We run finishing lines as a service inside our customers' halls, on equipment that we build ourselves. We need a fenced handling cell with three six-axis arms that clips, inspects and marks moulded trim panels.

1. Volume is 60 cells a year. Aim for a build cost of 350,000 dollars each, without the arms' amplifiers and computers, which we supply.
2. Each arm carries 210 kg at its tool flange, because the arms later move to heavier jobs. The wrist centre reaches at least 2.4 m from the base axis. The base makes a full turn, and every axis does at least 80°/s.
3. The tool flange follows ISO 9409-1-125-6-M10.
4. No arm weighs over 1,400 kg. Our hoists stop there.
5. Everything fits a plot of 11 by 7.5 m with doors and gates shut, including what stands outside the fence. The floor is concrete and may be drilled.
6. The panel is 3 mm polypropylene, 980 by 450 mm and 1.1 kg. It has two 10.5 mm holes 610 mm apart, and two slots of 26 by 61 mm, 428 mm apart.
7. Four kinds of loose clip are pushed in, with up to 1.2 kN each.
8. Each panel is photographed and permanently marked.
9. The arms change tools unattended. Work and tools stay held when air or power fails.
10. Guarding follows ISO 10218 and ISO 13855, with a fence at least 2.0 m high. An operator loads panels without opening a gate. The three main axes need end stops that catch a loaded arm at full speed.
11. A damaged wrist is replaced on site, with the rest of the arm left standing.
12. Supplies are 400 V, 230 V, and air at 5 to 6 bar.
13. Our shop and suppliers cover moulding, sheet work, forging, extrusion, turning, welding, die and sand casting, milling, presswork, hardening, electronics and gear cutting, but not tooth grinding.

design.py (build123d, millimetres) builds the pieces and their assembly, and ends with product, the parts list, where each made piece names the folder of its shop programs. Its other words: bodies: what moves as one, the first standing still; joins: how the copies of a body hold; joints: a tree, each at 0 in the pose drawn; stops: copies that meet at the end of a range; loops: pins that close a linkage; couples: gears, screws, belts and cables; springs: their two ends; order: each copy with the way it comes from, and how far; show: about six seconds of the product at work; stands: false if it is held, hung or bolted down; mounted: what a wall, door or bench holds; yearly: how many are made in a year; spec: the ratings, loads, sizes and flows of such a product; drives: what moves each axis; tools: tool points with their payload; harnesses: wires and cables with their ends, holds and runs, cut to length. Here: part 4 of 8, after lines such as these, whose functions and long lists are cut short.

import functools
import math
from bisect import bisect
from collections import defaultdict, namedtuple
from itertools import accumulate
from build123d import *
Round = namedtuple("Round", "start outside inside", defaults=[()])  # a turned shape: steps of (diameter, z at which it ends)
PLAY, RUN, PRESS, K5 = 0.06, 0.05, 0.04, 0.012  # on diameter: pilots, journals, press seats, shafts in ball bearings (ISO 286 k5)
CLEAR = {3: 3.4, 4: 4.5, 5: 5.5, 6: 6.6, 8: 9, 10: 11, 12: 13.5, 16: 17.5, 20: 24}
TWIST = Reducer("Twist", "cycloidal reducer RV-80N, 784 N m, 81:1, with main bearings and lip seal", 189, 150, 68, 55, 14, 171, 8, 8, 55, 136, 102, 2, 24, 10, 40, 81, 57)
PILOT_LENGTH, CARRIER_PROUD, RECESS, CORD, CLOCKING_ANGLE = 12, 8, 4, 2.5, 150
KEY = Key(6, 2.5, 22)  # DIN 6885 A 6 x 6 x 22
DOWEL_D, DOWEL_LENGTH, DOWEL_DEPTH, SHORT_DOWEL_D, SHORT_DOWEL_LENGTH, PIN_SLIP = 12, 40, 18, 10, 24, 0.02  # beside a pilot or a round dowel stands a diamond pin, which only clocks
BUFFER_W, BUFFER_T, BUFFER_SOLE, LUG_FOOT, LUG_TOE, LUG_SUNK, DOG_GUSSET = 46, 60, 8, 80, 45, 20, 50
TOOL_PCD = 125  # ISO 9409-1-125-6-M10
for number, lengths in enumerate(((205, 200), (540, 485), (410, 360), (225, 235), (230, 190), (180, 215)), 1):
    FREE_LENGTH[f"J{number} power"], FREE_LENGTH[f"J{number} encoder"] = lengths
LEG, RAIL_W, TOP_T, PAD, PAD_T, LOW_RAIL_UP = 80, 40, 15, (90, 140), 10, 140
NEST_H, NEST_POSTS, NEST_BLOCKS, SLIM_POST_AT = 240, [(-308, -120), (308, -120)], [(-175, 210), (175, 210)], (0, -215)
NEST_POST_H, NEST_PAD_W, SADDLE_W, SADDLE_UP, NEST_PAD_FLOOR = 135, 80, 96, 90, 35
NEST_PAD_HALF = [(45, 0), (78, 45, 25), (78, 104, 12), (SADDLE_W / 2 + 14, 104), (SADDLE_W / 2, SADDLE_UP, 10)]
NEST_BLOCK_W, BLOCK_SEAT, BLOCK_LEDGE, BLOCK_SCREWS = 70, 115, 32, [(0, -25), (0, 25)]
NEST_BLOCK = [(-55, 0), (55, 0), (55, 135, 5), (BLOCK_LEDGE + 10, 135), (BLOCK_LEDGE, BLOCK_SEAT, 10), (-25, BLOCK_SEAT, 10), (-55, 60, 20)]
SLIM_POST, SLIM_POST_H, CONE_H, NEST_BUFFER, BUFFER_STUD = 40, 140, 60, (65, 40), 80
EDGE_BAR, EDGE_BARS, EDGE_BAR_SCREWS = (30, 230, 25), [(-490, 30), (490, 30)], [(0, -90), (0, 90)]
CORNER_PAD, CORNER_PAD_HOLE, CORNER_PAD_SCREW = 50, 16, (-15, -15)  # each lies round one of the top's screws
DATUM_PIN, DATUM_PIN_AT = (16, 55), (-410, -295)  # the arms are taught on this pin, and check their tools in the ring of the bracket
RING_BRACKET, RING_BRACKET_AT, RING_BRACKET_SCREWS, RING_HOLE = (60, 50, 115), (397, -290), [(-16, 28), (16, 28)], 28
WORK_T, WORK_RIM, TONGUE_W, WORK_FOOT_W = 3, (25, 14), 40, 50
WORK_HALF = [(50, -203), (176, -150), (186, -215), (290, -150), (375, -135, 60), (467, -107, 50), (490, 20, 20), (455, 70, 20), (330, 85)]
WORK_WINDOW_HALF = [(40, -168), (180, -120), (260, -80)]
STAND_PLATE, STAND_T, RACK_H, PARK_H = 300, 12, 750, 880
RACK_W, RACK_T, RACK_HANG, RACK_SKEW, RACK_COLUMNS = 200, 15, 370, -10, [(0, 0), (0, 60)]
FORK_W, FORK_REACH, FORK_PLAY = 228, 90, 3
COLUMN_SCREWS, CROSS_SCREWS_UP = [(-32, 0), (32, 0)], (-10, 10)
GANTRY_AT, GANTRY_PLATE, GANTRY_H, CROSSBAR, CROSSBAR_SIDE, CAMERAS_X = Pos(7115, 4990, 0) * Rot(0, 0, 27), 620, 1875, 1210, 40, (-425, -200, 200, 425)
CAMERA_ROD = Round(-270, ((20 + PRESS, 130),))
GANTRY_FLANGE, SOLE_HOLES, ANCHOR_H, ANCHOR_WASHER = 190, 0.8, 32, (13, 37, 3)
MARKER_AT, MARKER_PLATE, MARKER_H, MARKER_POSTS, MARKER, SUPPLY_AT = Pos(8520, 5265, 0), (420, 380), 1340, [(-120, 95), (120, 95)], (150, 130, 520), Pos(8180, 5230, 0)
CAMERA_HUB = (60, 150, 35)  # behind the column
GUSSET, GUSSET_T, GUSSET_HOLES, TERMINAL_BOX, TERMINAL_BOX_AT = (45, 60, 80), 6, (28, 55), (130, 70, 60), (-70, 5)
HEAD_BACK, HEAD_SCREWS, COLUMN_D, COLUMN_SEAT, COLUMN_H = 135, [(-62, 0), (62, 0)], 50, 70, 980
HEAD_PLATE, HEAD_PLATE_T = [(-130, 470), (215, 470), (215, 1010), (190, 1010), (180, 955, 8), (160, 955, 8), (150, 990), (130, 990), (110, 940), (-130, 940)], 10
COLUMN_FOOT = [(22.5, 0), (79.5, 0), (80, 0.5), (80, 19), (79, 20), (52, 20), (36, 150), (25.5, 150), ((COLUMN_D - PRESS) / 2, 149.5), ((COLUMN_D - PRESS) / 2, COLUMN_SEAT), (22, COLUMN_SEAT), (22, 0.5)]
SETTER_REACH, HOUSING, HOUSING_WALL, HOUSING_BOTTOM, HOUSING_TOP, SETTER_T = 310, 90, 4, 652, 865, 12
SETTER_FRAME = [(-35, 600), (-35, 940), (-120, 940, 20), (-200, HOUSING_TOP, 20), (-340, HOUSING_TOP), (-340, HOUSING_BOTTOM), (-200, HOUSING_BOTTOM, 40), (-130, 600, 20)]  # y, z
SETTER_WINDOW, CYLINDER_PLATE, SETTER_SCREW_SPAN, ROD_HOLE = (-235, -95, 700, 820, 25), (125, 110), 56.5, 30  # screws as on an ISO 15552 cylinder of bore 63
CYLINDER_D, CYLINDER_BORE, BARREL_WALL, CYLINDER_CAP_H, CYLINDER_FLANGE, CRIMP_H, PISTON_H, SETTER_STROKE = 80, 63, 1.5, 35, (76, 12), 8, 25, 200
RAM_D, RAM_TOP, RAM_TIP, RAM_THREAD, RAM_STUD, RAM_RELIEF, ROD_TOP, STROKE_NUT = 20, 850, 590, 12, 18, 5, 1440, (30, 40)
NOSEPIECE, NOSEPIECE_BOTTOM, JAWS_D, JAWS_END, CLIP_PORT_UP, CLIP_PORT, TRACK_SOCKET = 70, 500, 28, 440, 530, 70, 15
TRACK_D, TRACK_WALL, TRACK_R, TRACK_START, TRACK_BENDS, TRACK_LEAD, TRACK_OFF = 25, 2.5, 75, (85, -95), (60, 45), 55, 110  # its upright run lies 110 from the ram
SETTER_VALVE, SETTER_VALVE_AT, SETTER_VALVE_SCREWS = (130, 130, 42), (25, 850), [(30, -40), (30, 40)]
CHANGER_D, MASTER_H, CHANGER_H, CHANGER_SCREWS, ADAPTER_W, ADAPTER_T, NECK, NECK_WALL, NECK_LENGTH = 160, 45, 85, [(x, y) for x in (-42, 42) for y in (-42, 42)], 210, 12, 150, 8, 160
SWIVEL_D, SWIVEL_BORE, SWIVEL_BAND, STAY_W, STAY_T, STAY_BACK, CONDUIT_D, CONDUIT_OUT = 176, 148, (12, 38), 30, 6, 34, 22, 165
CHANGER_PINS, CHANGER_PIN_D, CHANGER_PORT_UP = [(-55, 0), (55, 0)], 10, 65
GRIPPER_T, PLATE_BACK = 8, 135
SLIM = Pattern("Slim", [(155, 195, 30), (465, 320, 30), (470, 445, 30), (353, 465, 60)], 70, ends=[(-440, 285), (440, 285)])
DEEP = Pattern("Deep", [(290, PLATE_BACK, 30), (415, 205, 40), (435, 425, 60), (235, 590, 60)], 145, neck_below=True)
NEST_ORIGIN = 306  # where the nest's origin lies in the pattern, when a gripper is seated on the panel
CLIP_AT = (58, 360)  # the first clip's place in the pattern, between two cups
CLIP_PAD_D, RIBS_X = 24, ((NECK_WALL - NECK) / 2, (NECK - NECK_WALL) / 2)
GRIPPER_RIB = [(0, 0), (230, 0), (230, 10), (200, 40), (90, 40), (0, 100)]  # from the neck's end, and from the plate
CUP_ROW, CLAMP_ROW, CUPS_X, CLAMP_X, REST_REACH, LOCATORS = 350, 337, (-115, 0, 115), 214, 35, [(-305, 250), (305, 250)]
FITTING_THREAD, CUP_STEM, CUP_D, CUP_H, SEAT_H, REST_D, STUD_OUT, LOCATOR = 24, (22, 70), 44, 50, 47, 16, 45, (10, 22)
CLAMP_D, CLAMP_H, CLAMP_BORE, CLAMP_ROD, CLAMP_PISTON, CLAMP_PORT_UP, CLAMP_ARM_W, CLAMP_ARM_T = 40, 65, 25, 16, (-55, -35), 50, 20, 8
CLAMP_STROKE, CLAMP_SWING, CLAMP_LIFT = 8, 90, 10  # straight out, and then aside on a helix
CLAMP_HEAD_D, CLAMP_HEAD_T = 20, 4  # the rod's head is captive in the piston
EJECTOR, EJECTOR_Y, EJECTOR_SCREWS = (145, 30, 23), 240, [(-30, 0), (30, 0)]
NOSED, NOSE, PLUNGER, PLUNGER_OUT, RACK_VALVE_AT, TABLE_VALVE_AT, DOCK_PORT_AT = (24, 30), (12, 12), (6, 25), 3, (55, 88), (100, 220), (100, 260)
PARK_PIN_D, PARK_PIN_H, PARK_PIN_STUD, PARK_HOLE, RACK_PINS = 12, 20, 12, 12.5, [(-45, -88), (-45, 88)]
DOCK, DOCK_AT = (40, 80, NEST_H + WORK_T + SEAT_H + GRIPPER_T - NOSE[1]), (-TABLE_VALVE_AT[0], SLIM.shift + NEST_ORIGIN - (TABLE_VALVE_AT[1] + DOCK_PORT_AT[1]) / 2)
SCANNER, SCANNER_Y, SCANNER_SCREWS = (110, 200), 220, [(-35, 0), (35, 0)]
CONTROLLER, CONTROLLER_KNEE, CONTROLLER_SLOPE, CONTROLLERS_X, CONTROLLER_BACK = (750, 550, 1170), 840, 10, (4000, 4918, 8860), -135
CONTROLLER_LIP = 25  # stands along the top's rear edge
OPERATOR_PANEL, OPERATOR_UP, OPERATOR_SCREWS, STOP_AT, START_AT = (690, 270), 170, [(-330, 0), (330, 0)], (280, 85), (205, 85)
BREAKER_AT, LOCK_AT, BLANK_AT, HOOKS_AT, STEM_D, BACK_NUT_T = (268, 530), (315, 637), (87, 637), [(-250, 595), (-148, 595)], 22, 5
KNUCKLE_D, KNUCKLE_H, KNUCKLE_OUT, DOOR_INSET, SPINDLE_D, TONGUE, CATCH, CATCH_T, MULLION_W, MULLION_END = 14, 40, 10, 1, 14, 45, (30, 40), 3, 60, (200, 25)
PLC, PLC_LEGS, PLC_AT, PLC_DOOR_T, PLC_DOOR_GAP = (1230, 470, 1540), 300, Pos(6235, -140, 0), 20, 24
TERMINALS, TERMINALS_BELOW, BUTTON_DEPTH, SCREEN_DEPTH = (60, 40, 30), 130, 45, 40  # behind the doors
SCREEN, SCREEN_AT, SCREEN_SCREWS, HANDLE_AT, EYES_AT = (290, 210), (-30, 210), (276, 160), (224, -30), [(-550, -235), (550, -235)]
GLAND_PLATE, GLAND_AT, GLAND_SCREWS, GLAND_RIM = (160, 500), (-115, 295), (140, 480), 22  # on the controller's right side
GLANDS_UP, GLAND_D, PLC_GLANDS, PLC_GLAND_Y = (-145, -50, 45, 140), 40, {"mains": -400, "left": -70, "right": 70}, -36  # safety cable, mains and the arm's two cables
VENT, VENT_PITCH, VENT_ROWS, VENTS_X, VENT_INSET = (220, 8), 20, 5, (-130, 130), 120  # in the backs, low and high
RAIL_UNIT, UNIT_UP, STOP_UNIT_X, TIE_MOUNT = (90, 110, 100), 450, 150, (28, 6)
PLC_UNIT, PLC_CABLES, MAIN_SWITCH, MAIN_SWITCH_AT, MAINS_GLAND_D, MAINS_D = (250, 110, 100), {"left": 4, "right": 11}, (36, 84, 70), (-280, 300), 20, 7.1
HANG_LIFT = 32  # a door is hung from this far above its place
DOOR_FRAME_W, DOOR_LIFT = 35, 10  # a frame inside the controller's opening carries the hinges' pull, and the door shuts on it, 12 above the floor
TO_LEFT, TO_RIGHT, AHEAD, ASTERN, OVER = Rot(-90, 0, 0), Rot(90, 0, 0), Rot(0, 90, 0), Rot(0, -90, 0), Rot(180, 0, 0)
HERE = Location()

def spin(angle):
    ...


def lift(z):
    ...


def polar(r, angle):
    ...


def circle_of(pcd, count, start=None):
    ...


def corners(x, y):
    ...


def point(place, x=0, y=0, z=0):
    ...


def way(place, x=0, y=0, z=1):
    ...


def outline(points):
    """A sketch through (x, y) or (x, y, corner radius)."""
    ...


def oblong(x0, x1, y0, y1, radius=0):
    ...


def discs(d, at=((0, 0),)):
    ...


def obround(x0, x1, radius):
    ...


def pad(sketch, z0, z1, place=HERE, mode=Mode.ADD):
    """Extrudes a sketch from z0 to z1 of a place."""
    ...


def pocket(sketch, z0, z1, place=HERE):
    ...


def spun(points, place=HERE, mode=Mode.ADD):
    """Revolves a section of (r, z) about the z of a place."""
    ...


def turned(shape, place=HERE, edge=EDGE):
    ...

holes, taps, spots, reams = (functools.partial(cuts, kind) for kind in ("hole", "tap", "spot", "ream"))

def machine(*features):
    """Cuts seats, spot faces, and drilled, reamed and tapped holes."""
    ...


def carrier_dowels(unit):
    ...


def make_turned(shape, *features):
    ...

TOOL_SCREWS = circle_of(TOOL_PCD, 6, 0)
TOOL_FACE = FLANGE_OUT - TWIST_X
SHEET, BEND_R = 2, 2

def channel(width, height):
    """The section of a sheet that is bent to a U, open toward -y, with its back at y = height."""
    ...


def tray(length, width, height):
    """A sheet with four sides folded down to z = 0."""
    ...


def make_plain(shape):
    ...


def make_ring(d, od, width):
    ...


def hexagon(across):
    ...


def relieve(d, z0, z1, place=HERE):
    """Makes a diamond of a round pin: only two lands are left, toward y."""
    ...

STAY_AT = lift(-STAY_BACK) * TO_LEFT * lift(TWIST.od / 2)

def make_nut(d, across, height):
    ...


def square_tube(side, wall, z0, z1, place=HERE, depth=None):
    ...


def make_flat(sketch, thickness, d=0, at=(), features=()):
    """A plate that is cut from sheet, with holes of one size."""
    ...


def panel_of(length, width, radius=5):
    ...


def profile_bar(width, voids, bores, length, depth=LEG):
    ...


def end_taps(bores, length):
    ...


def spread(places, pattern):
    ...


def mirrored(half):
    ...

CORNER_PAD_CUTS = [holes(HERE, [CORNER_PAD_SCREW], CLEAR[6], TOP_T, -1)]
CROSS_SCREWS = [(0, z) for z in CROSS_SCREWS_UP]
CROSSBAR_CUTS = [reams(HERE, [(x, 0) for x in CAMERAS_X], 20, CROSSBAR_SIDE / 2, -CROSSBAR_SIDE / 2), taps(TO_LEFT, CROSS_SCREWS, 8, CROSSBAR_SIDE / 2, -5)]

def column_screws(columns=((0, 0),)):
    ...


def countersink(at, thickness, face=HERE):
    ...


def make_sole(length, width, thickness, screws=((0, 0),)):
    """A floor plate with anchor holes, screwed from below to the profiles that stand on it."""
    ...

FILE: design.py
def make_gantry_flange():
    return make_sole(GANTRY_FLANGE, GANTRY_FLANGE, STAND_T, COLUMN_SCREWS)


def make_floor_anchor():
    # with the resin that rises into the plate; what lies in the floor is left out
    return make_plain(Round(0, ((CLEAR[12] - PLAY, STAND_T - 1), (12, ANCHOR_H))))


def make_corner_pad():
    return make_flat(panel_of(CORNER_PAD, CORNER_PAD), TOP_T, CORNER_PAD_HOLE, [(0, 0)], CORNER_PAD_CUTS)


def make_locating_pin(height, stud_length):
    r = PARK_PIN_D / 2
    with BuildPart() as pin:
        spun([(0, -stud_length), (4, -stud_length), (4, 0), (r, 0), (r, height - 6), (r - 2.5, height), (0, height)])
        pocket(hexagon(4), height - 5, height)
    return pin.part


MARKER_SINKS = column_screws(MARKER_POSTS)
MARKER_PLATE_CUTS = [taps(HERE, spread(MARKER_POSTS, circle_of(LEG + 2 * GUSSET_HOLES[0], 2, 0)), 8, STAND_T, 0), taps(Pos(*TERMINAL_BOX_AT, 0), circle_of(TERMINAL_BOX[0] + 20, 2, 0), 6, STAND_T, 0)]


def make_marker_plate():
    with BuildPart() as plate:
        add(make_sole(*MARKER_PLATE, STAND_T, MARKER_SINKS))
        machine(*MARKER_PLATE_CUTS)
    return plate.part


def make_gusset():
    reach, width, height = GUSSET
    with BuildPart() as gusset:
        pad(outline([(0, 0), (reach, 0), (reach, GUSSET_T + 2), (GUSSET_T + 2, height), (0, height)]), -width / 2, width / 2, TO_RIGHT)
        pocket(oblong(GUSSET_T, reach, GUSSET_T - width / 2, width / 2 - GUSSET_T), GUSSET_T, height)
        pocket(discs(CLEAR[8], [(GUSSET_HOLES[0], 0)]), 0, GUSSET_T)
        pocket(discs(CLEAR[8]), 0, GUSSET_T, lift(GUSSET_HOLES[1]) * AHEAD)
    return gusset.part


NEST_PAD_CUTS = [holes(HERE, COLUMN_SCREWS, CLEAR[8], NEST_PAD_FLOOR, -1), spots(HERE, COLUMN_SCREWS, 15, SADDLE_UP, NEST_PAD_FLOOR)]
NEST_BLOCK_CUTS = [taps(HERE, BLOCK_SCREWS, 8, 0, 22)]
EDGE_BAR_CUTS = [taps(HERE, EDGE_BAR_SCREWS, 8, 0, 17)]
ACROSS = spin(90) * TO_RIGHT  # a sketch of y and z


def make_nest_pad():
    with BuildPart() as block:
        pad(mirrored(NEST_PAD_HALF), -NEST_PAD_W / 2, NEST_PAD_W / 2, TO_RIGHT)
        machine(*NEST_PAD_CUTS)
    return block.part


def make_nest_block():
    with BuildPart() as block:
        pad(outline(NEST_BLOCK), -NEST_BLOCK_W / 2, NEST_BLOCK_W / 2, ACROSS)
        machine(*NEST_BLOCK_CUTS)
    return block.part


def make_slim_post():
    with BuildPart() as post:
        profile_bar(SLIM_POST, [], [(0, 0)], SLIM_POST_H, SLIM_POST)
        machine(*end_taps([(0, 0)], SLIM_POST_H))
    return post.part


def make_nest_buffer():
    d, height = NEST_BUFFER
    with BuildPart() as buffer:
        spun([(0, -BUFFER_STUD), (4, -BUFFER_STUD), (4, 0), (d / 2, 0), (d / 2, height, 8), (0, height)])
    return buffer.part


def make_edge_bar():
    with BuildPart() as bar:
        pad(outline(corners(*EDGE_BAR[:2])), 0, EDGE_BAR[2])
        machine(*EDGE_BAR_CUTS)
    return bar.part


def make_datum_pin():
    d, height = DATUM_PIN
    with BuildPart() as pin:
        spun([(0, -12), (4, -12), (4, 0), (d / 2, 0), (d / 2, height - 20), (1, height), (0, height)])
    return pin.part


def make_ring_bracket():
    width, foot, height = RING_BRACKET
    with BuildPart() as bracket:
        pad(outline([(0, height), (0, 0, BEND_R + SHEET), (foot, 0), (foot, SHEET), (SHEET, SHEET, BEND_R), (SHEET, height)]), -width / 2, width / 2, ACROSS)
        pad(outline([(-width / 2, 0), (width / 2, 0), (width / 2, height, 25), (-width / 2, height, 25)]), -foot, 0, TO_RIGHT, Mode.INTERSECT)
        pocket(discs(RING_HOLE, [(0, height - width / 2)]), -SHEET, 0, TO_RIGHT)
        pocket(discs(CLEAR[6], RING_BRACKET_SCREWS), 0, SHEET)
    return bracket.part


def make_work_panel():
    """Its underside lies at z = 0, over the nest's origin."""
    field, rear, sunk, drop = mirrored(WORK_HALF), WORK_HALF[-1][1], NEST_POST_H + SADDLE_UP - NEST_H, BLOCK_SEAT - NEST_H
    with BuildSketch() as rim:
        add(field)
        add(field.moved(Pos(0, WORK_RIM[0])), mode=Mode.SUBTRACT)
    with BuildPart() as panel:
        pad(field, 0, WORK_T)
        pad(rim.sketch, WORK_T, WORK_RIM[1])
        pocket(mirrored(WORK_WINDOW_HALF), 0, WORK_RIM[1])
        for x, y in NEST_POSTS:
            pad(mirrored([(SADDLE_W / 2 - 0.5, sunk, 10), (SADDLE_W / 2 - 0.5 - sunk, 0)]), -WORK_FOOT_W / 2, WORK_FOOT_W / 2, Pos(x, y + 10, 0) * TO_RIGHT)
        for x, y in NEST_BLOCKS:
            heel, toe = y - 15, y + BLOCK_LEDGE - 6
            pad(outline([(rear, 0), (heel - 20, drop + 20), (heel, drop), (toe, drop), (toe, drop + WORK_T), (heel + 1, drop + WORK_T), (heel - 19, drop + 23), (rear, WORK_T + 1)]), x - TONGUE_W / 2, x + TONGUE_W / 2, ACROSS)
        pocket(discs(LOCATOR[0] + 0.5, [(x, NEST_ORIGIN - y) for x, y in LOCATORS]), 0, WORK_T)
        for side in (1, -1):
            pocket(obround(0, REST_REACH, CLAMP_ARM_W / 2 + 3), 0, WORK_T, Pos(side * CLAMP_X, NEST_ORIGIN - CLAMP_ROW, 0) * spin(90 * side))
    return panel.part


def make_crossbar():
    with BuildPart() as bar:
        Box(CROSSBAR, CROSSBAR_SIDE, CROSSBAR_SIDE)
        machine(*CROSSBAR_CUTS)
    return bar.part


def make_camera_rod():
    return make_turned(CAMERA_ROD)


def make_camera():
    with BuildPart() as camera:
        pad(panel_of(80, 70, 8), -60, 20)
        pad(discs(40), -90, -60)
        pocket(discs(20), 0, 20)
    return camera.part


def make_camera_hub():
    width, length, height = CAMERA_HUB
    with BuildPart() as hub:
        pad(oblong(-width / 2, width / 2, -22, 40, 5), 0, 3)
        pad(oblong(-width / 2, width / 2, 20, 20 + length, 5), 0, height)
        pocket(discs(CLEAR[8], CROSS_SCREWS), 0, 3)
    return hub.part


MARKER_THREAD = taps(spin(-90) * TO_RIGHT, CROSS_SCREWS, 8, 0, -25)

def make_marking_unit(hood=0):
    """The head fires only into its hood, and only while the work presses the hood's two switches"""
    length, width, height = MARKER
    mouth = Pos(length / 2, -width / 2, height / 2 - length / 2) * TO_RIGHT
    with BuildPart() as unit:
        pad(oblong(0, length, -width / 2, width / 2, 6), -height / 2, height / 2)
        if hood:
            pad(discs(length - 40), 0, hood, mouth)
            pocket(discs(length - 50), 0, hood, mouth)
        machine(MARKER_THREAD)
    return unit.part


def make_floor_box(length, width, height):
    with BuildPart() as unit:
        pad(panel_of(length, width, 6), 0, height)
        pad(panel_of(length + 6, width + 6, 9), 0.8 * height, height)  # lid
        pad(panel_of(length + 40, 60), 0, 3)
        pocket(discs(CLEAR[6], circle_of(length + 20, 2, 0)), 0, 3)
    return unit.part


FORKS = [spin(turn) * Pos(RACK_HANG, 0, 0) * spin(RACK_SKEW) for turn in (0, 180)]
RACK_SINKS = column_screws(RACK_COLUMNS)
RACK_BEAM_CUTS = [taps(fork, RACK_PINS, 8, RACK_T, 0) for fork in FORKS]


def make_rack_beam():
    slot, wide = NECK / 2 + FORK_PLAY, FORK_W / 2
    prong = [(-60, wide, 60), (FORK_REACH - 45, wide, 40), (FORK_REACH, slot + 12, 5), (FORK_REACH - 8, slot, 5), (-slot, slot, 12)]
    ends = [*((x, -y, r) for x, y, r in prong), *prong[::-1]]
    points = []
    for fork, side in zip(FORKS, (1, -1)):
        waist = side * (RACK_HANG - 150)
        points += [(waist, -side * RACK_W / 2, 100), *((*tuple(point(fork, x, y))[:2], r) for x, y, r in ends), (waist, side * RACK_W / 2, 100)]
    with BuildPart() as beam:
        pad(outline(points), 0, RACK_T)
        countersink(RACK_SINKS, RACK_T, lift(RACK_T) * Rot(0, 180, 0))
        machine(*RACK_BEAM_CUTS)
    return beam.part


# ---- Station heads

COLUMN_FOOT_CUTS = [holes(HERE, HEAD_SCREWS, CLEAR[8], 20, 0)]
FEEDER_SCREW = lift(-20) * TO_LEFT * lift(COLUMN_D / 2)  # from the column's top
HEAD_COLUMN_CUTS = [holes(lift(COLUMN_H) * FEEDER_SCREW, [(0, 0)], CLEAR[8], 0, -8)]
FEEDER_THREAD = taps(FEEDER_SCREW, [(0, 0)], 8, -5, -22)
SETTER_SCREWS = corners(SETTER_SCREW_SPAN, SETTER_SCREW_SPAN)
NOSEPIECE_SCREWS, NOSEPIECE_TOP = circle_of(SETTER_SCREW_SPAN, 2, 0), HOUSING_BOTTOM - SETTER_T
CYLINDER_PLATE_CUTS, NOSE_PLATE_CUTS = [taps(HERE, SETTER_SCREWS, 8, SETTER_T, 0)], [taps(HERE, NOSEPIECE_SCREWS, 8, SETTER_T, 0)]
SETTER_VALVE_THREADS, SETTER_ROD_THREAD = taps(HERE, SETTER_VALVE_SCREWS, 6, 0, 14), taps(HERE, [(0, 0)], RAM_THREAD, RAM_TOP + RAM_RELIEF, RAM_TOP + RAM_STUD + 2)
CYLINDER_FOOT = HOUSING_TOP + SETTER_T
BARREL = (CYLINDER_FOOT + CYLINDER_CAP_H, CYLINDER_FOOT + CYLINDER_CAP_H + SETTER_STROKE + PISTON_H)
RAM = Round(RAM_TIP, ((RAM_D - RUN, RAM_TOP), (RAM_THREAD, RAM_TOP + RAM_STUD)))
RAM_HOLE = holes(lift(RAM_TOP - 20) * TO_RIGHT, [(0, 0)], 6, RAM_D / 2, -RAM_D / 2)  # for a tommy bar
# The track lies in the upright plane through the ram and the feeder's outlet: x runs from the ram, and z up
TRACK_SPAN = math.hypot(TRACK_START[0], SETTER_REACH + TRACK_START[1])
TRACK_AT = Pos(0, -SETTER_REACH, 0) * spin(math.degrees(math.atan2(SETTER_REACH + TRACK_START[1], TRACK_START[0])))
CLIP_PORT_AT = lift(CLIP_PORT_UP) * Rot(0, TRACK_BENDS[1], 0)


def track_moves():
    """Straights and bends from the feeder down to the nosepiece; a positive bend turns toward the ram."""
    first, last = (math.radians(angle) for angle in TRACK_BENDS)
    slant = (TRACK_SPAN - TRACK_OFF - 2 * TRACK_R * (1 - math.cos(first))) / math.sin(first)
    spout = (TRACK_OFF - TRACK_R * (1 - math.cos(last))) / math.sin(last)
    upright = COLUMN_H + TRACK_SOCKET - CLIP_PORT_UP - TRACK_LEAD - 2 * TRACK_R * math.sin(first) - slant * math.cos(first) - TRACK_R * math.sin(last) - spout * math.cos(last)
    return [(TRACK_LEAD, TRACK_BENDS[0]), (slant, -TRACK_BENDS[0]), (upright, TRACK_BENDS[1]), (spout - CLIP_PORT + TRACK_SOCKET, 0)]


def make_column_foot():
    return make_turned(COLUMN_FOOT, *COLUMN_FOOT_CUTS)


def make_head_column():
    with BuildPart() as column:
        turned(Round(COLUMN_SEAT, ((COLUMN_D + PRESS, COLUMN_H),), ((COLUMN_D - 11, COLUMN_H - 40), (COLUMN_D - 10, COLUMN_H))), edge=0)
        machine(*HEAD_COLUMN_CUTS)
    return column.part


def make_head_plate():
    return make_flat(outline(HEAD_PLATE), HEAD_PLATE_T, CLEAR[6], spread([SETTER_VALVE_AT], SETTER_VALVE_SCREWS))


def make_bowl_feeder():
    with BuildPart() as feeder:
        spun([(0, -38), (20 - PLAY / 2, -38), (20 - PLAY / 2, 0), (90, 0), (90, 110), (100, 115), (112, 215), (132, 225), (132, 240), (104, 240), (94, 135), (0, 150)])
        pad(obround(60, math.hypot(*TRACK_START), 20), 0, 60, spin(math.degrees(math.atan2(*TRACK_START[::-1]))))  # the escapement
        pocket(discs(TRACK_D + 0.6, [TRACK_START]), 0, TRACK_SOCKET + 0.5)
        pocket(discs(RAM_D, [TRACK_START]), 0, 45)
        machine(FEEDER_THREAD)
    return feeder.part


def make_setter_frame():
    with BuildPart() as frame:
        pad(outline(SETTER_FRAME), 0, SETTER_T)
        pocket(oblong(*SETTER_WINDOW), 0, SETTER_T)
    return frame.part


def make_ram_housing():
    with BuildPart() as housing:
        square_tube(HOUSING, HOUSING_WALL, HOUSING_BOTTOM, HOUSING_TOP)
    return housing.part


def make_cylinder_plate():
    length, width = CYLINDER_PLATE
    return make_flat(oblong(width / 2 - length, width / 2, -width / 2, width / 2, 5), SETTER_T, ROD_HOLE, [(0, 0)], CYLINDER_PLATE_CUTS)


def make_nose_plate():
    return make_flat(panel_of(HOUSING, HOUSING, 2 * HOUSING_WALL), SETTER_T, ROD_HOLE, [(0, 0)], NOSE_PLATE_CUTS)


def make_cylinder_foot():
    side, thickness = CYLINDER_FLANGE
    with BuildPart() as foot:
        pad(panel_of(side, side, 8), CYLINDER_FOOT, BARREL[0] - CRIMP_H)
        pad(discs(CYLINDER_BORE), BARREL[0] - CRIMP_H, BARREL[0])
        pocket(discs(RAM_D), CYLINDER_FOOT, BARREL[0])
        pocket(discs(CLEAR[8], SETTER_SCREWS), CYLINDER_FOOT, BARREL[0])
        pocket(discs(13.5, SETTER_SCREWS), CYLINDER_FOOT + thickness, BARREL[0])
    return foot.part


def make_cylinder_barrel():
    return make_ring(CYLINDER_BORE, CYLINDER_BORE + 2 * BARREL_WALL, BARREL[1] - BARREL[0] + 2 * CRIMP_H)


def make_cylinder_cap():
    rim, top = BARREL[1] + CRIMP_H, BARREL[1] + CYLINDER_CAP_H
    with BuildPart() as cap:
        spun([(RAM_D / 2, BARREL[1]), (CYLINDER_BORE / 2, BARREL[1]), (CYLINDER_BORE / 2, rim), (CYLINDER_D / 2, rim), (CYLINDER_D / 2, top, 8), (RAM_D / 2, top)])
    return cap.part


def make_cylinder_rod():
    """The rod goes through both ends, and carries the nut that sets the stroke."""
    rod = RAM_D - RUN
    with BuildPart() as piece:
        turned(Round(RAM_TOP, ((rod, BARREL[1] - PISTON_H), (CYLINDER_BORE - RUN, BARREL[1]), (rod, ROD_TOP - STROKE_NUT[1]), (STROKE_NUT[0], ROD_TOP))), edge=0)
        pocket(discs(CLEAR[RAM_THREAD]), RAM_TOP, RAM_TOP + RAM_RELIEF)  # clears the run-out of the ram's thread
        machine(SETTER_ROD_THREAD)
    return piece.part


def make_setter_ram():
    return make_turned(RAM, RAM_HOLE)


def make_nosepiece():
    with BuildPart() as nose:
        pad(panel_of(HOUSING, NOSEPIECE, 6), NOSEPIECE_BOTTOM, NOSEPIECE_TOP)
        spun([(0, JAWS_END), (RAM_D / 2 + 1.5, JAWS_END), (JAWS_D / 2, JAWS_END + 20), (JAWS_D / 2, NOSEPIECE_BOTTOM), (0, NOSEPIECE_BOTTOM)])
        port = Pos(0, SETTER_REACH, 0) * TRACK_AT * CLIP_PORT_AT
        pad(discs(TRACK_D + 12), 0, CLIP_PORT, port)
        pocket(discs(TRACK_D + 0.6), CLIP_PORT - TRACK_SOCKET - 0.5, CLIP_PORT + 40, port)
        pocket(discs(RAM_D - 1), 0, CLIP_PORT, port)
        pocket(discs(RAM_D), JAWS_END, NOSEPIECE_TOP)
        pocket(discs(CLEAR[8], NOSEPIECE_SCREWS), NOSEPIECE_BOTTOM, NOSEPIECE_TOP)
        pocket(discs(14, NOSEPIECE_SCREWS), NOSEPIECE_BOTTOM, NOSEPIECE_TOP - 18)
    return nose.part


def make_clip_track():
    start = Vector(TRACK_SPAN, 0, COLUMN_H + TRACK_SOCKET)
    at, heading, edges = start, Vector(0, 0, -1), []
    for length, angle in track_moves():
        edges.append(Edge.make_line(at, at + heading * length))
        at += heading * length
        if angle:
            chord = heading.rotate(Axis.Y, angle / 2) * 2 * TRACK_R * abs(math.sin(math.radians(angle / 2)))
            edges.append(Edge.make_tangent_arc(at, heading, at + chord))
            at, heading = at + chord, heading.rotate(Axis.Y, angle)
    with BuildPart() as track:
        with BuildSketch(Plane(start)):
            Circle(TRACK_D / 2)
            Circle(TRACK_D / 2 - TRACK_WALL, mode=Mode.SUBTRACT)
        sweep(path=Wire(edges))
    return track.part


def make_setter_valve():
    with BuildPart() as valve:
        pad(panel_of(*SETTER_VALVE[:2], 40), 0, SETTER_VALVE[2])
        machine(SETTER_VALVE_THREADS)
    return valve.part


# ---- Grippers

CHANGER_THREADS = taps(HERE, CHANGER_SCREWS, 10, CHANGER_H, CHANGER_H - 24)
CUPS, CLAMPS, RESTS = [(x, CUP_ROW) for x in CUPS_X], *([(side * x, CLAMP_ROW) for side in (1, -1)] for x in (CLAMP_X, CLAMP_X - REST_REACH))
NECK_START = CHANGER_H + ADAPTER_T
NECK_TOP = Pos(-NECK / 2, 0, -NECK_START) * spin(-90) * TO_RIGHT  # the side away from the plate, with y from the flange
NECK_CUTS = [taps(NECK_TOP * Pos(0, EJECTOR_Y, 0), EJECTOR_SCREWS, 4, 0, -NECK_WALL)]
ADAPTER_CUTS = [reams(HERE, CHANGER_PINS, CHANGER_PIN_D, ADAPTER_T, 0), taps(HERE, [RACK_VALVE_AT], NOSE[0], ADAPTER_T, 0)]
DOCK_THREAD, SCANNER_THREADS = taps(HERE, [(0, 0)], 8, 0, 22), taps(HERE, SCANNER_SCREWS, 8, 0, -20)
CLAMP_ROD_END = GRIPPER_T + SEAT_H  # from the plate's back
CLAMP_ROD_THREAD = taps(HERE, [(0, 0)], 6, CLAMP_ROD_END, CLAMP_ROD_END - 14)


def plate_sides(pattern):
    """The plate's side toward the work, and its back."""
    sides = lift(GRIPPER_T), Rot(0, 180, 0)
    return sides[::-1] if pattern.neck_below else sides


def plate_cuts(pattern):
    front, back = plate_sides(pattern)
    field = front * Pos(0, pattern.shift, 0)
    return [
        taps(field, CUPS + CLAMPS, FITTING_THREAD, 0, -GRIPPER_T),
        taps(field, [*RESTS, *LOCATORS, *pattern.ends], 8, 0, -GRIPPER_T),
        *[taps(back * Pos(0, EJECTOR_Y, 0), EJECTOR_SCREWS, 4, 0, -GRIPPER_T)] * pattern.neck_below,
        *[taps(back, [TABLE_VALVE_AT, DOCK_PORT_AT], NOSE[0], 0, -GRIPPER_T)] * (pattern is SLIM),
        *[taps(field, [CLIP_AT], 8, 0, -GRIPPER_T)] * (pattern is DEEP),
    ]


def make_changer_master():
    with BuildPart() as master:
        turned(Round(-6, ((80 - PLAY, 0), (CHANGER_D, SWIVEL_BAND[0]), (SWIVEL_BORE - RUN, SWIVEL_BAND[1]), (CHANGER_D, MASTER_H), (70, MASTER_H + 20))), edge=1)
        pad(discs(10 - PIN_SLIP, [polar(TOOL_PCD / 2, 30)]), -8, 0)
        relieve(10, -8, 0, spin(30) * Pos(TOOL_PCD / 2, 0, 0))
        machine(holes(HERE, TOOL_SCREWS, CLEAR[10], MASTER_H, 0), spots(HERE, TOOL_SCREWS, 18, MASTER_H, 25))
    return master.part


def make_changer_swivel():
    """The ring that feeds the master with air and signals, with the conduit's clamp. A stay holds it still, so that nothing winds round J6."""
    low, high, end = SWIVEL_BAND[0] + RUN, SWIVEL_BAND[1] - RUN, -TOOL_FACE - STAY_BACK - STAY_W / 2
    with BuildPart() as swivel:
        pad(oblong(-STAY_W / 2, STAY_W / 2, CHANGER_D / 2 + 2, TWIST.od / 2 + STAY_T), end, high)
        pocket(discs(TWIST.od), end, low)
        turned(Round(low, ((SWIVEL_D, high),), ((SWIVEL_BORE, high),)), edge=2)
        pad(oblong(CONDUIT_D / 2 + 2, CONDUIT_D / 2 + 2 + STAY_T, -CONDUIT_OUT - 8, -CHANGER_D / 2), low + 2, high - 2)
        turned(Round(CONDUIT_OUT - 12, ((CONDUIT_D + 10, CONDUIT_OUT + 12),), ((CONDUIT_D, CONDUIT_OUT + 12),)), lift(sum(SWIVEL_BAND) / 2) * TO_RIGHT * spin(180), edge=2)
        machine(holes(lift(-TOOL_FACE) * STAY_AT, [(0, 0)], CLEAR[8], STAY_T, -1))
    return swivel.part


def make_changer_plate():
    with BuildPart() as plate:
        turned(Round(MASTER_H, ((CHANGER_D, CHANGER_H),), ((70, MASTER_H + 22), (0, CHANGER_H))), edge=1)
        pad(discs(CHANGER_PIN_D - PIN_SLIP, CHANGER_PINS), CHANGER_H, CHANGER_H + 9)
        relieve(CHANGER_PIN_D, CHANGER_H, CHANGER_H + 9, Pos(*CHANGER_PINS[1], 0))
        machine(CHANGER_THREADS)
    return plate.part


def make_gripper_adapter():
    with BuildPart() as adapter:
        pad(panel_of(NECK, ADAPTER_W), 0, ADAPTER_T)
        for d, at in ((CLEAR[10], CHANGER_SCREWS), (PARK_HOLE, RACK_PINS)):
            pocket(discs(d, at), 0, ADAPTER_T)
        machine(*ADAPTER_CUTS)
    return adapter.part


def make_gripper_neck():
    with BuildPart() as neck:
        square_tube(NECK, NECK_WALL, 0, NECK_LENGTH)
        machine(*NECK_CUTS)
    return neck.part


def make_gripper_plate(pattern):
    return make_flat(mirrored(pattern.half), GRIPPER_T, features=plate_cuts(pattern))


def make_gripper_rib():
    with BuildPart() as rib:
        pad(outline(GRIPPER_RIB), -NECK_WALL / 2, NECK_WALL / 2, ACROSS)
    return rib.part


def make_clip_pad():
    return make_plain(Round(-GRIPPER_T, ((8, 0), (CLIP_PAD_D, SEAT_H))))


def make_suction_cup(height):
    stem, tail, thread = CUP_STEM[0] / 2, -GRIPPER_T - CUP_STEM[1], FITTING_THREAD / 2
    with BuildPart() as cup:
        spun([(0, tail), (stem, tail), (stem, -GRIPPER_T), (thread, -GRIPPER_T), (thread, 0), (15, 0), (15, 8), (8, 8), (8, height - 14), (CUP_D / 2, height - 2), (CUP_D / 2, height), (CUP_D / 2 - 3, height), (0, height - 6)])
    return cup.part


def make_swing_clamp():
    """It stands on the plate's back, at z = 0, and its rod goes through to the work."""
    low, high = CLAMP_PISTON
    return make_plain(Round(-CLAMP_H, ((CLAMP_D, 0), (FITTING_THREAD, GRIPPER_T)), ((0, low - 1), (CLAMP_BORE, high + CLAMP_STROKE), (CLAMP_ROD, GRIPPER_T))))


def make_swing_clamp_piston():
    low, high = CLAMP_PISTON
    return make_plain(Round(low, ((CLAMP_BORE - RUN, high),), ((0, low + 2), (CLAMP_HEAD_D, low + 2 + CLAMP_HEAD_T + CLAMP_LIFT), (CLAMP_ROD, high))))


def make_swing_clamp_rod():
    foot = CLAMP_PISTON[0] + 2
    with BuildPart() as rod:
        pad(discs(CLAMP_ROD - RUN), foot, CLAMP_ROD_END)
        pad(discs(CLAMP_HEAD_D - RUN), foot, foot + CLAMP_HEAD_T)
        machine(CLAMP_ROD_THREAD)
    return rod.part


def make_clamp_arm():
    return make_flat(obround(0, REST_REACH, CLAMP_ARM_W / 2), CLAMP_ARM_T, CLEAR[6], [(0, 0)])


def make_work_rest():
    return make_plain(Round(-GRIPPER_T - STUD_OUT, ((8, 0), (REST_D, SEAT_H))))


def make_work_locator():
    r, tip, tail = LOCATOR[0] / 2, SEAT_H + LOCATOR[1], -GRIPPER_T - STUD_OUT
    with BuildPart() as pin:
        spun([(0, tail), (4, tail), (4, 0), (REST_D / 2, 0), (REST_D / 2, SEAT_H), (r, SEAT_H), (r, tip - 12), (1.5, tip), (0, tip)])
    return pin.part


def make_nosed(bore, depth):
    """A round valve body that is screwed into a plate by its nose."""
    return make_plain(Round(-NOSE[1], ((NOSE[0], 0), NOSED), ((bore, depth - NOSE[1]), (0, NOSED[1]))))


def make_dock():
    with BuildPart() as dock:
        pad(panel_of(*DOCK[:2]), 0, DOCK[2])
        machine(DOCK_THREAD)
    return dock.part


def make_scanner():
    side, height = SCANNER
    with BuildPart() as scanner:
        pad(panel_of(side, side, 15), 60 - height, 0)
        spun([(0, -height), (side / 2 - 5, -height), (side / 2 - 5, 6 - height), (side / 2 - 18, 60 - height), (0, 60 - height)])
        machine(SCANNER_THREADS)
    return scanner.part


def make_ejector():
    return make_flat(panel_of(*EJECTOR[:2], 3), EJECTOR[2], CLEAR[4], EJECTOR_SCREWS)


# ---- Cabinets: the back stands at y = 0. The controllers' breakers, amplifiers, computers and fans are left out

SLOPE_LENGTH = (CONTROLLER[2] - CONTROLLER_KNEE) / math.cos(math.radians(CONTROLLER_SLOPE))
SLOPE_BACK = SLOPE_LENGTH * math.sin(math.radians(CONTROLLER_SLOPE))
DOOR_FACE = Pos(0, -CONTROLLER[1], 0) * TO_RIGHT
SLOPE_FACE = DOOR_FACE * Pos(0, CONTROLLER_KNEE, 0) * Rot(-CONTROLLER_SLOPE, 0, 0)
OPERATOR_AT = SLOPE_FACE * Pos(0, OPERATOR_UP, SHEET)
GLAND_FACE = Pos(CONTROLLER[0] / 2, *GLAND_AT) * spin(90) * TO_RIGHT
BACK_WALL = TO_RIGHT * lift(SHEET)
PLC_DOOR = ((PLC[0] - PLC_DOOR_GAP) / 2 - DOOR_INSET, PLC[2], PLC_DOOR_T)
LOCK_GRIP = PLC_DOOR_T + CATCH_T + 0.5  # from a door's face to its tongue
SPINDLE_THREAD = taps(HERE, [(0, 0)], 5, -LOCK_GRIP - CATCH_T, 7 - LOCK_GRIP)
PLC_FOOT = (225, 155)  # width at the top and at the floor


def cabinet_wrap(width, depth, height):
    pad(channel(width, depth), 0, height, Pos(0, -depth, 0))


def vents(height):
    for x in VENTS_X:
        for z in (end + side * VENT_PITCH * k for end, side in ((VENT_INSET, 1), (height - VENT_INSET, -1)) for k in range(VENT_ROWS)):
            pocket(outline(corners(*VENT)), 0, SHEET, Pos(x, 0, z) * TO_RIGHT)


def make_controller_shell():
    with BuildPart() as shell:
        cabinet_wrap(*CONTROLLER)
        pocket(oblong(-400, 400, 0, 400), 0, 100, SLOPE_FACE)
        pocket(panel_of(*(side - 2 * GLAND_RIM for side in GLAND_PLATE)), -SHEET, 0, GLAND_FACE)
        pocket(discs(CLEAR[4], corners(*GLAND_SCREWS)), -SHEET, 0, GLAND_FACE)
        vents(CONTROLLER[2])
    return shell.part


def make_gland_plate():
    with BuildPart() as plate:
        pad(panel_of(*GLAND_PLATE), 0, SHEET)
        pocket(discs(CLEAR[4], corners(*GLAND_SCREWS)), 0, SHEET)
        pocket(discs(GLAND_D, [(0, y) for y in GLANDS_UP]), 0, SHEET)
    return plate.part


def make_cabinet_lid(width, depth, thickness=SHEET, bolts=()):
    return make_flat(oblong(-width / 2, width / 2, -depth, 0, 4), thickness, CLEAR[12], bolts)


def make_controller_floor():
    width, depth, _ = CONTROLLER
    return make_cabinet_lid(width, depth, SHEET, [(x, y - depth / 2) for x, y in corners(width - 60, depth - 60)])


def make_controller_top():
    return make_cabinet_lid(CONTROLLER[0], round(CONTROLLER[1] - SLOPE_BACK) - 1)


def make_controller_lip():
    return make_flat(panel_of(CONTROLLER[0], CONTROLLER_LIP, 2), 2 * SHEET)


def make_controller_frame():
    width, depth, _ = CONTROLLER
    inner_knee = CONTROLLER_KNEE - SHEET * math.tan(math.radians(CONTROLLER_SLOPE / 2))
    top, half = [point(SLOPE_FACE, 0, SLOPE_LENGTH, z) for z in (0, -SHEET)], width / 2 - SHEET - DOOR_FRAME_W
    with BuildPart() as frame:
        section = outline([(-depth, 0), (-depth, CONTROLLER_KNEE, BEND_R + SHEET), *((p.Y, p.Z) for p in top), (SHEET - depth, inner_knee, BEND_R), (SHEET - depth, 0)])
        pad(section, SHEET - width / 2, width / 2 - SHEET, spin(90) * TO_RIGHT)
        pocket(outline([(-half, DOOR_FRAME_W, 10), (half, DOOR_FRAME_W, 10), (half, CONTROLLER_KNEE + 10), (-half, CONTROLLER_KNEE + 10)]), -10, 5, DOOR_FACE)
        pocket(oblong(0, TONGUE + 2, -13, 13, 5), -10, 5, DOOR_FACE * Pos(LOCK_AT[0], LOCK_AT[1] + HANG_LIFT, 0))  # the lock's tongue passes here as the door is hung
        pocket(outline([(-half, 2), (half, 2), (half, SLOPE_LENGTH - DOOR_FRAME_W, 10), (-half, SLOPE_LENGTH - DOOR_FRAME_W, 10)]), -10, 5, SLOPE_FACE)
    return frame.part


def make_controller_door():
    outer_knee = CONTROLLER_KNEE + SHEET * math.tan(math.radians(CONTROLLER_SLOPE / 2))
    top = [point(SLOPE_FACE, 0, SLOPE_LENGTH, z) for z in (0, SHEET)]
    front = -CONTROLLER[1]
    with BuildPart() as door:
        section = outline([(front, DOOR_LIFT), (front, CONTROLLER_KNEE, BEND_R), *((p.Y, p.Z) for p in top), (front - SHEET, outer_knee, BEND_R + SHEET), (front - SHEET, DOOR_LIFT)])
        pad(section, DOOR_INSET - CONTROLLER[0] / 2, CONTROLLER[0] / 2 - DOOR_INSET, spin(90) * TO_RIGHT)
        pocket(discs(STEM_D + 0.5, [BREAKER_AT, LOCK_AT, BLANK_AT, *HOOKS_AT]), 0, SHEET, DOOR_FACE)
        pocket(discs(STEM_D + 0.5, [STOP_AT, START_AT]), -SHEET, 0, OPERATOR_AT)
        pocket(discs(CLEAR[4], OPERATOR_SCREWS), -SHEET, 0, OPERATOR_AT)
    return door.part


def make_plc_shell():
    """Floor, back and roof in one."""
    width, depth, height = PLC
    with BuildPart() as shell:
        pad(channel(height, depth), SHEET - width / 2, width / 2 - SHEET, Pos(0, -depth, height / 2) * AHEAD)
        pocket(discs(CLEAR[12], EYES_AT), height - SHEET, height)
        for name, x in PLC_GLANDS.items():
            pocket(discs(MAINS_GLAND_D + 0.5 if name == "mains" else GLAND_D, [(x, PLC_GLAND_Y)]), 0, SHEET)
        vents(height)
    return shell.part


def make_plc_side():
    return make_cabinet_lid(PLC[2], PLC[1])


def make_plc_top():
    return make_cabinet_lid(*PLC[:2], 2 * SHEET, EYES_AT)


def make_plc_foot():
    top, bottom = PLC_FOOT
    with BuildPart() as foot:
        cabinet_wrap(PLC[1], top, PLC_LEGS)
        pocket(outline([(-top, PLC_LEGS), (-top, 0), (-bottom, 0)]), -PLC[1], PLC[1], spin(90) * TO_RIGHT)
    return foot.part


def make_plc_sole():
    """Lies in a foot and takes two floor anchors: with its doors open the cabinet would tip without them."""
    depth = PLC_FOOT[1] - SHEET
    return make_cabinet_lid(PLC[1] - 2 * SHEET, depth, 2 * SHEET, [(x, -depth / 2) for x in (-190, 190)])


def make_plc_mullion():
    """A strip behind the doors' gap, with an ear on each side for the lock's tongue, and wide ends for its seams."""
    with BuildPart() as mullion:
        pad(outline(corners(MULLION_W, PLC[2] - 2 * SHEET)), 0, CATCH_T)
        pad(panel_of(MULLION_W + 2 * CATCH[0], CATCH[1]), 0, CATCH_T, Pos(0, -HANDLE_AT[1], 0))
        for side in (1, -1):
            pad(outline(corners(*MULLION_END)), 0, CATCH_T, Pos(0, side * (PLC[2] / 2 - SHEET - MULLION_END[1] / 2), 0))
    return mullion.part


def make_door_catch():
    """An angle on the cabinet's wall, behind which the lock's tongue turns."""
    reach, height = CATCH
    with BuildPart() as catch:
        pad(channel(2 * reach, PLC_DOOR_T + CATCH_T - 2 * SHEET), -height / 2, height / 2)
        pocket(oblong(-2 * reach, 0, -reach, reach), -height, height)
    return catch.part


def screen_window(more=0):
    return panel_of(SCREEN[0] - 30 + more, SCREEN[1] - 30 + more, 3)


def make_plc_door(side):
    with BuildPart() as door:
        tray(*PLC_DOOR)
        pocket(discs(STEM_D + 0.5, [(-side * HANDLE_AT[0], HANDLE_AT[1])]), 0, PLC_DOOR_T)
        if side < 0:
            pocket(screen_window(1), 0, PLC_DOOR_T, Pos(*SCREEN_AT, 0))
            pocket(discs(CLEAR[4], corners(*SCREEN_SCREWS)), 0, PLC_DOOR_T, Pos(*SCREEN_AT, 0))
    return door.part


def make_door_hinge_pin(side):
    with BuildPart() as half:
        turned(Round(-KNUCKLE_H, ((KNUCKLE_D, 0), (8 - RUN, 29))), edge=0)
        pad(oblong(0, KNUCKLE_OUT, 0, -side * 6), -KNUCKLE_H, -1)
    return half.part


def make_door_hinge_cap(side):
    with BuildPart() as half:
        turned(Round(0, ((KNUCKLE_D, KNUCKLE_H),), ((8, 31), (0, KNUCKLE_H))), edge=0)
        pad(oblong(4.5, KNUCKLE_OUT + DOOR_INSET, 0, side * 5), 1, KNUCKLE_H)
    return half.part


def make_operator_panel():
    with BuildPart() as panel:
        pad(panel_of(*OPERATOR_PANEL), 0, 8)
        pocket(oblong(-235, 235, -120, 40, 6), 3, 8)
        for side in (1, -1):
            pad(oblong(*sorted((side * 250, side * 318)), -120, 40, 4), 8, 10)  # blank plates
        pad(oblong(75, 150, -70, -10, 15), 3, 16)  # the teach pendant's hook
        pocket(oblong(87, 138, -80, -22, 8), 3, 16)
        pad(panel_of(60, 30, 12), 8, 11, Pos(-284, STOP_AT[1], 0))  # hour meter
        pad(discs(26, [(x, STOP_AT[1]) for x in (-200, -80, -35, 10, 55, 100, 145)]), 8, 16)
        pocket(discs(CLEAR[4], OPERATOR_SCREWS), 0, 8)
        pocket(discs(STEM_D + 0.5, [STOP_AT, START_AT]), 0, 8)
    return panel.part


def make_breaker_handle():
    with BuildPart() as handle:
        pad(discs(STEM_D), -12, 0)
        pad(panel_of(95, 95, 8), 0, 14)
        pad(oblong(-10, 10, -40, 18, 6), 14, 36)
    return handle.part


def make_lock_body():
    return make_plain(Round(-12, ((STEM_D, 0), (28, 5)), ((SPINDLE_D, 5),)))

def make_lock_spindle(lever=0):
    with BuildPart() as spindle:
        turned(Round(-LOCK_GRIP, ((18, -12.05), (SPINDLE_D - RUN, 5.05), (18, 8))), edge=0)
        pad(outline(corners(8, 8)), -LOCK_GRIP - CATCH_T, 14)
        machine(SPINDLE_THREAD)
        if lever:
            pad(oblong(-10, 10, -lever, 18, 6), 14, 36)
            pad(discs(44), 8, 30)
    return spindle.part


def make_lock_tongue():
    with BuildPart() as tongue:
        pad(obround(0, TONGUE - 10, 10), 0, CATCH_T)
        pocket(outline(corners(8 + PLAY, 8 + PLAY)), 0, CATCH_T)
    return tongue.part


def make_back_nut():
    return make_nut(STEM_D, 27, BACK_NUT_T)


def make_terminal_rail():
    half = [(13.5, 0), (13.5, 6.5), (17.5, 6.5), (17.5, 7.5), (12.5, 7.5), (12.5, 1)]  # EN 60715, 35 x 7.5
    with BuildPart() as rail:
        pad(outline(half + [(-y, z) for y, z in half[::-1]]), -50, 50, spin(90) * TO_RIGHT)
    return rail.part


def make_rail_unit(size):
    with BuildPart() as unit:
        pad(panel_of(*size[:2], 2), 4, size[2])
        pocket(oblong(-size[0], size[0], -17, 17), 4, 6.5)
        pocket(oblong(-size[0], size[0], -17.5, 17.5), 6.5, 7.5)
    return unit.part


def make_cable_gland():
    with BuildPart() as gland:
        turned(Round(-10, ((MAINS_GLAND_D, 0), (22, 26))), edge=0)
        pad(hexagon(24), 0, 5)
        pocket(discs(MAINS_D + 0.1), -10, 26)
    return gland.part


def make_tie_mount():
    side, height = TIE_MOUNT
    with BuildPart() as mount:
        pad(panel_of(side, side, 2), 0, 2)
        pad(panel_of(12, 12, 1), 2, height)
        for turn in (0, 90):
            pocket(oblong(-side, side, -3, 3), 2, 4, spin(turn))
    return mount.part


SCREEN_THREADS = taps(HERE, corners(*SCREEN_SCREWS), 4, 0, 6.5)


def make_touch_screen():
    with BuildPart() as screen:
        pad(screen_window(), -SCREEN_DEPTH, 0)
        pad(panel_of(SCREEN[0] + 40, SCREEN[1] + 40, 16), 0, 6)
        pad(panel_of(*SCREEN, 10), 0, 10)
        pocket(panel_of(SCREEN[0] - 60, SCREEN[1] - 60, 2), 8, 10)
        machine(SCREEN_THREADS)
    return screen.part


def make_lifting_eye():
    with BuildPart() as eye:
        turned(Round(-20.5, ((12, 0), (30, 10))), edge=0)
        with Locations((0, 0, 28)):
            Torus(21, 6, rotation=(90, 0, 0))
    return eye.part


# ---- Assembly: copies, bodies, joints and the order in which they go together

Copy = namedtuple("Copy", "name place body")
PLACES, BODIES = defaultdict(list), defaultdict(list, ground=[])
JOINS, JOINTS, COUPLES, LOOPS, COILS, DRIVES, TOOLS, STOPS, HARNESSES, MOUNTED, ORDER = ([] for _ in range(11))
SCREWS, FENCE, ON_POSTS, BOTTOM_RAILS = set(), {}, {}, []
UP, DOWN = (0, 0, 1), (0, 0, -1)


def new(piece, body, place):
    PLACES[piece].append(place)
    BODIES[body].append(f"{piece}-{len(PLACES[piece])}")
    return Copy(BODIES[body][-1], place, body)


def copies(piece, shape):
    return [place * shape for place in PLACES[piece]]


def join(kind, first, *others):
    JOINS.extend([first.name, other.name, kind] for other in others)


class Bench:
    """A sub-assembly, or the cell itself, as a list of steps."""

    def __init__(self, name=None):
        self.name, self.steps = name, [] if name else ORDER

    def put(self, *parts, side=None, travel=150):
        self.steps.append({"put": [p.name for p in parts], **({"from": list(side), "travel": travel} if side and self.steps else {})})
        return parts[0]

    def fit(self, piece, body, place, side=1, travel=150):
        """One new copy, which comes along its own z (1 or -1), or from the way given."""
        return self.put(new(piece, body, place), side=way(place, z=side) if side in (1, -1) else side, travel=travel)

    def screw(self, d, length, body, place, at=((0, 0),), travel=0, piece=None):
        if not piece:
            SCREWS.add((d, length))
        self.put(*[new(piece or f"Screw M{d}x{length}", body, place * Pos(x, y, 0)) for x, y in at], side=way(place), travel=travel or length + 5)

    def by_way_of(self, *moves):
        """The last step's way out from its place, in straight moves."""
        self.steps[-1] = {"put": self.steps[-1]["put"], "path": list(moves)}

    def screw_round(self, d, length, body, place, at, piece=None, rise=0):
        """Screws that stand round a part come in from the side, one by one."""
        for spot in at:
            self.screw(d, length, body, place, [spot], piece=piece)
            self.by_way_of(way(place, z=rise or length + 5), way(place, *spot, 0).normalized() * 250)

    def take(self, group, side, travel):
        self.steps += [{"group": group.name, "steps": group.steps}, {"put": ["@" + group.name], **({"from": list(side), "travel": travel} if self.steps else {})}]

    def bearing(self, number, place, inner_body, outer_body, side, travel=150):
        rings = new(f"Bearing {number} inner", inner_body, place), new(f"Bearing {number} outer", outer_body, place)
        self.put(*rings, side=way(place, z=side), travel=travel)
        return rings

    def key(self, shaft, d, z, along=-60):
        place = shaft.place * Pos(d / 2 + KEY.rise - KEY.width, 0, z) * AHEAD
        join("press", shaft, self.fit("Key", shaft.body, place))
        self.by_way_of(way(place, z=KEY.width), way(shaft.place, z=along))

    def clocking_pins(self, part, face, at):
        """Diamond pins beside a pilot, with their relieved sides toward it."""
        self.press_pins(part, face, [new("Short diamond pin", part.body, face * Pos(x, y, -SHORT_DOWEL_LENGTH / 2) * spin(math.degrees(math.atan2(y, x)))) for x, y in at])

    def dowels(self, part, face, at):
        """A round dowel and a diamond pin, one behind the other along y."""
        self.press_pins(part, face, [new(piece, part.body, face * Pos(x, y, -DOWEL_DEPTH) * spin(90)) for piece, (x, y) in zip(("Dowel", "Diamond pin"), at)])

    def press_pins(self, part, face, pins):
        self.put(*pins, side=way(face), travel=DOWEL_DEPTH + 4)
        join("press", part, *pins)

    def circlip(self, shaft, sizes, d, side=1):
        join("snap", self.fit(f"Circlip {d}", shaft.body, shaft.place * lift(sizes.grooves[0][1]), side, 60), shaft)

    def buffers(self, buffer, body, places):
        for place in places:
            self.fit(buffer.piece, body, place, travel=20)
            self.screw(8, 20, body, place * lift(BUFFER_SOLE), buffer.screws, BUFFER_T + 20)


def hinge(name, on, moves, place, **more):
    JOINTS.append({"name": name, "type": "hinge", "on": on, "moves": moves, "at": point(place), "axis": way(place), **more})


def follow(part, on, drive, ratio, between, z=0, **more):
    """The part's body turns about the part's z, in step with another joint."""
    hinge(part.body, on, part.body, part.place * lift(z))
    COUPLES.append({"follows": part.body, "drive": drive, "ratio": ratio, "between": [p.name for p in between], **more})


def in_mesh(place, teeth, mate, mate_teeth, contact):
    """Turns a gear until its teeth lie in its mate's gaps; also gives its turns for one turn of the mate."""
    phases, runs = [], []
    for frame, count in ((place, teeth), (mate, mate_teeth)):
        local = point(frame.inverse(), *contact)
        phases.append(math.atan2(local.Y, local.X) / math.tau * count)
        runs.append(way(frame, -local.Y, local.X, 0))
    sense = math.copysign(1, runs[0].dot(runs[1]))
    return place * spin((phases[0] - sense * phases[1] - 0.5) % 1 * 360 / teeth), sense * mate_teeth / teeth


def spur_mesh(place, gear, mate, mate_gear):
    return in_mesh(place, gear.teeth, mate, mate_gear.teeth, (point(place) + point(mate)) / 2)


def mitre_mesh(place, mate, mitre):
    return in_mesh(place, mitre[0], mate, mitre[0], point(place) + way(place) + way(mate))


def reducer_group(name, unit, case_body, case_at, out_body, out_at, gear=None, size=None):
    group = Bench(name + " reducer")
    case, carrier = new(f"{unit.size} reducer case", case_body, case_at), new(f"{size or unit.size} reducer carrier", out_body, out_at)
    group.put(case, carrier, *([gear] if gear else []))
    group.fit(f"O-ring {unit.pilot + 3}", case_body, case_at * lift(0.3 * CORD - unit.seat), -1, 80)
    group.fit(f"O-ring {unit.land + 3}", out_body, out_at * lift(-0.3 * CORD), travel=30)
    group.clocking_pins(carrier, out_at, carrier_dowels(unit))
    return group, carrier
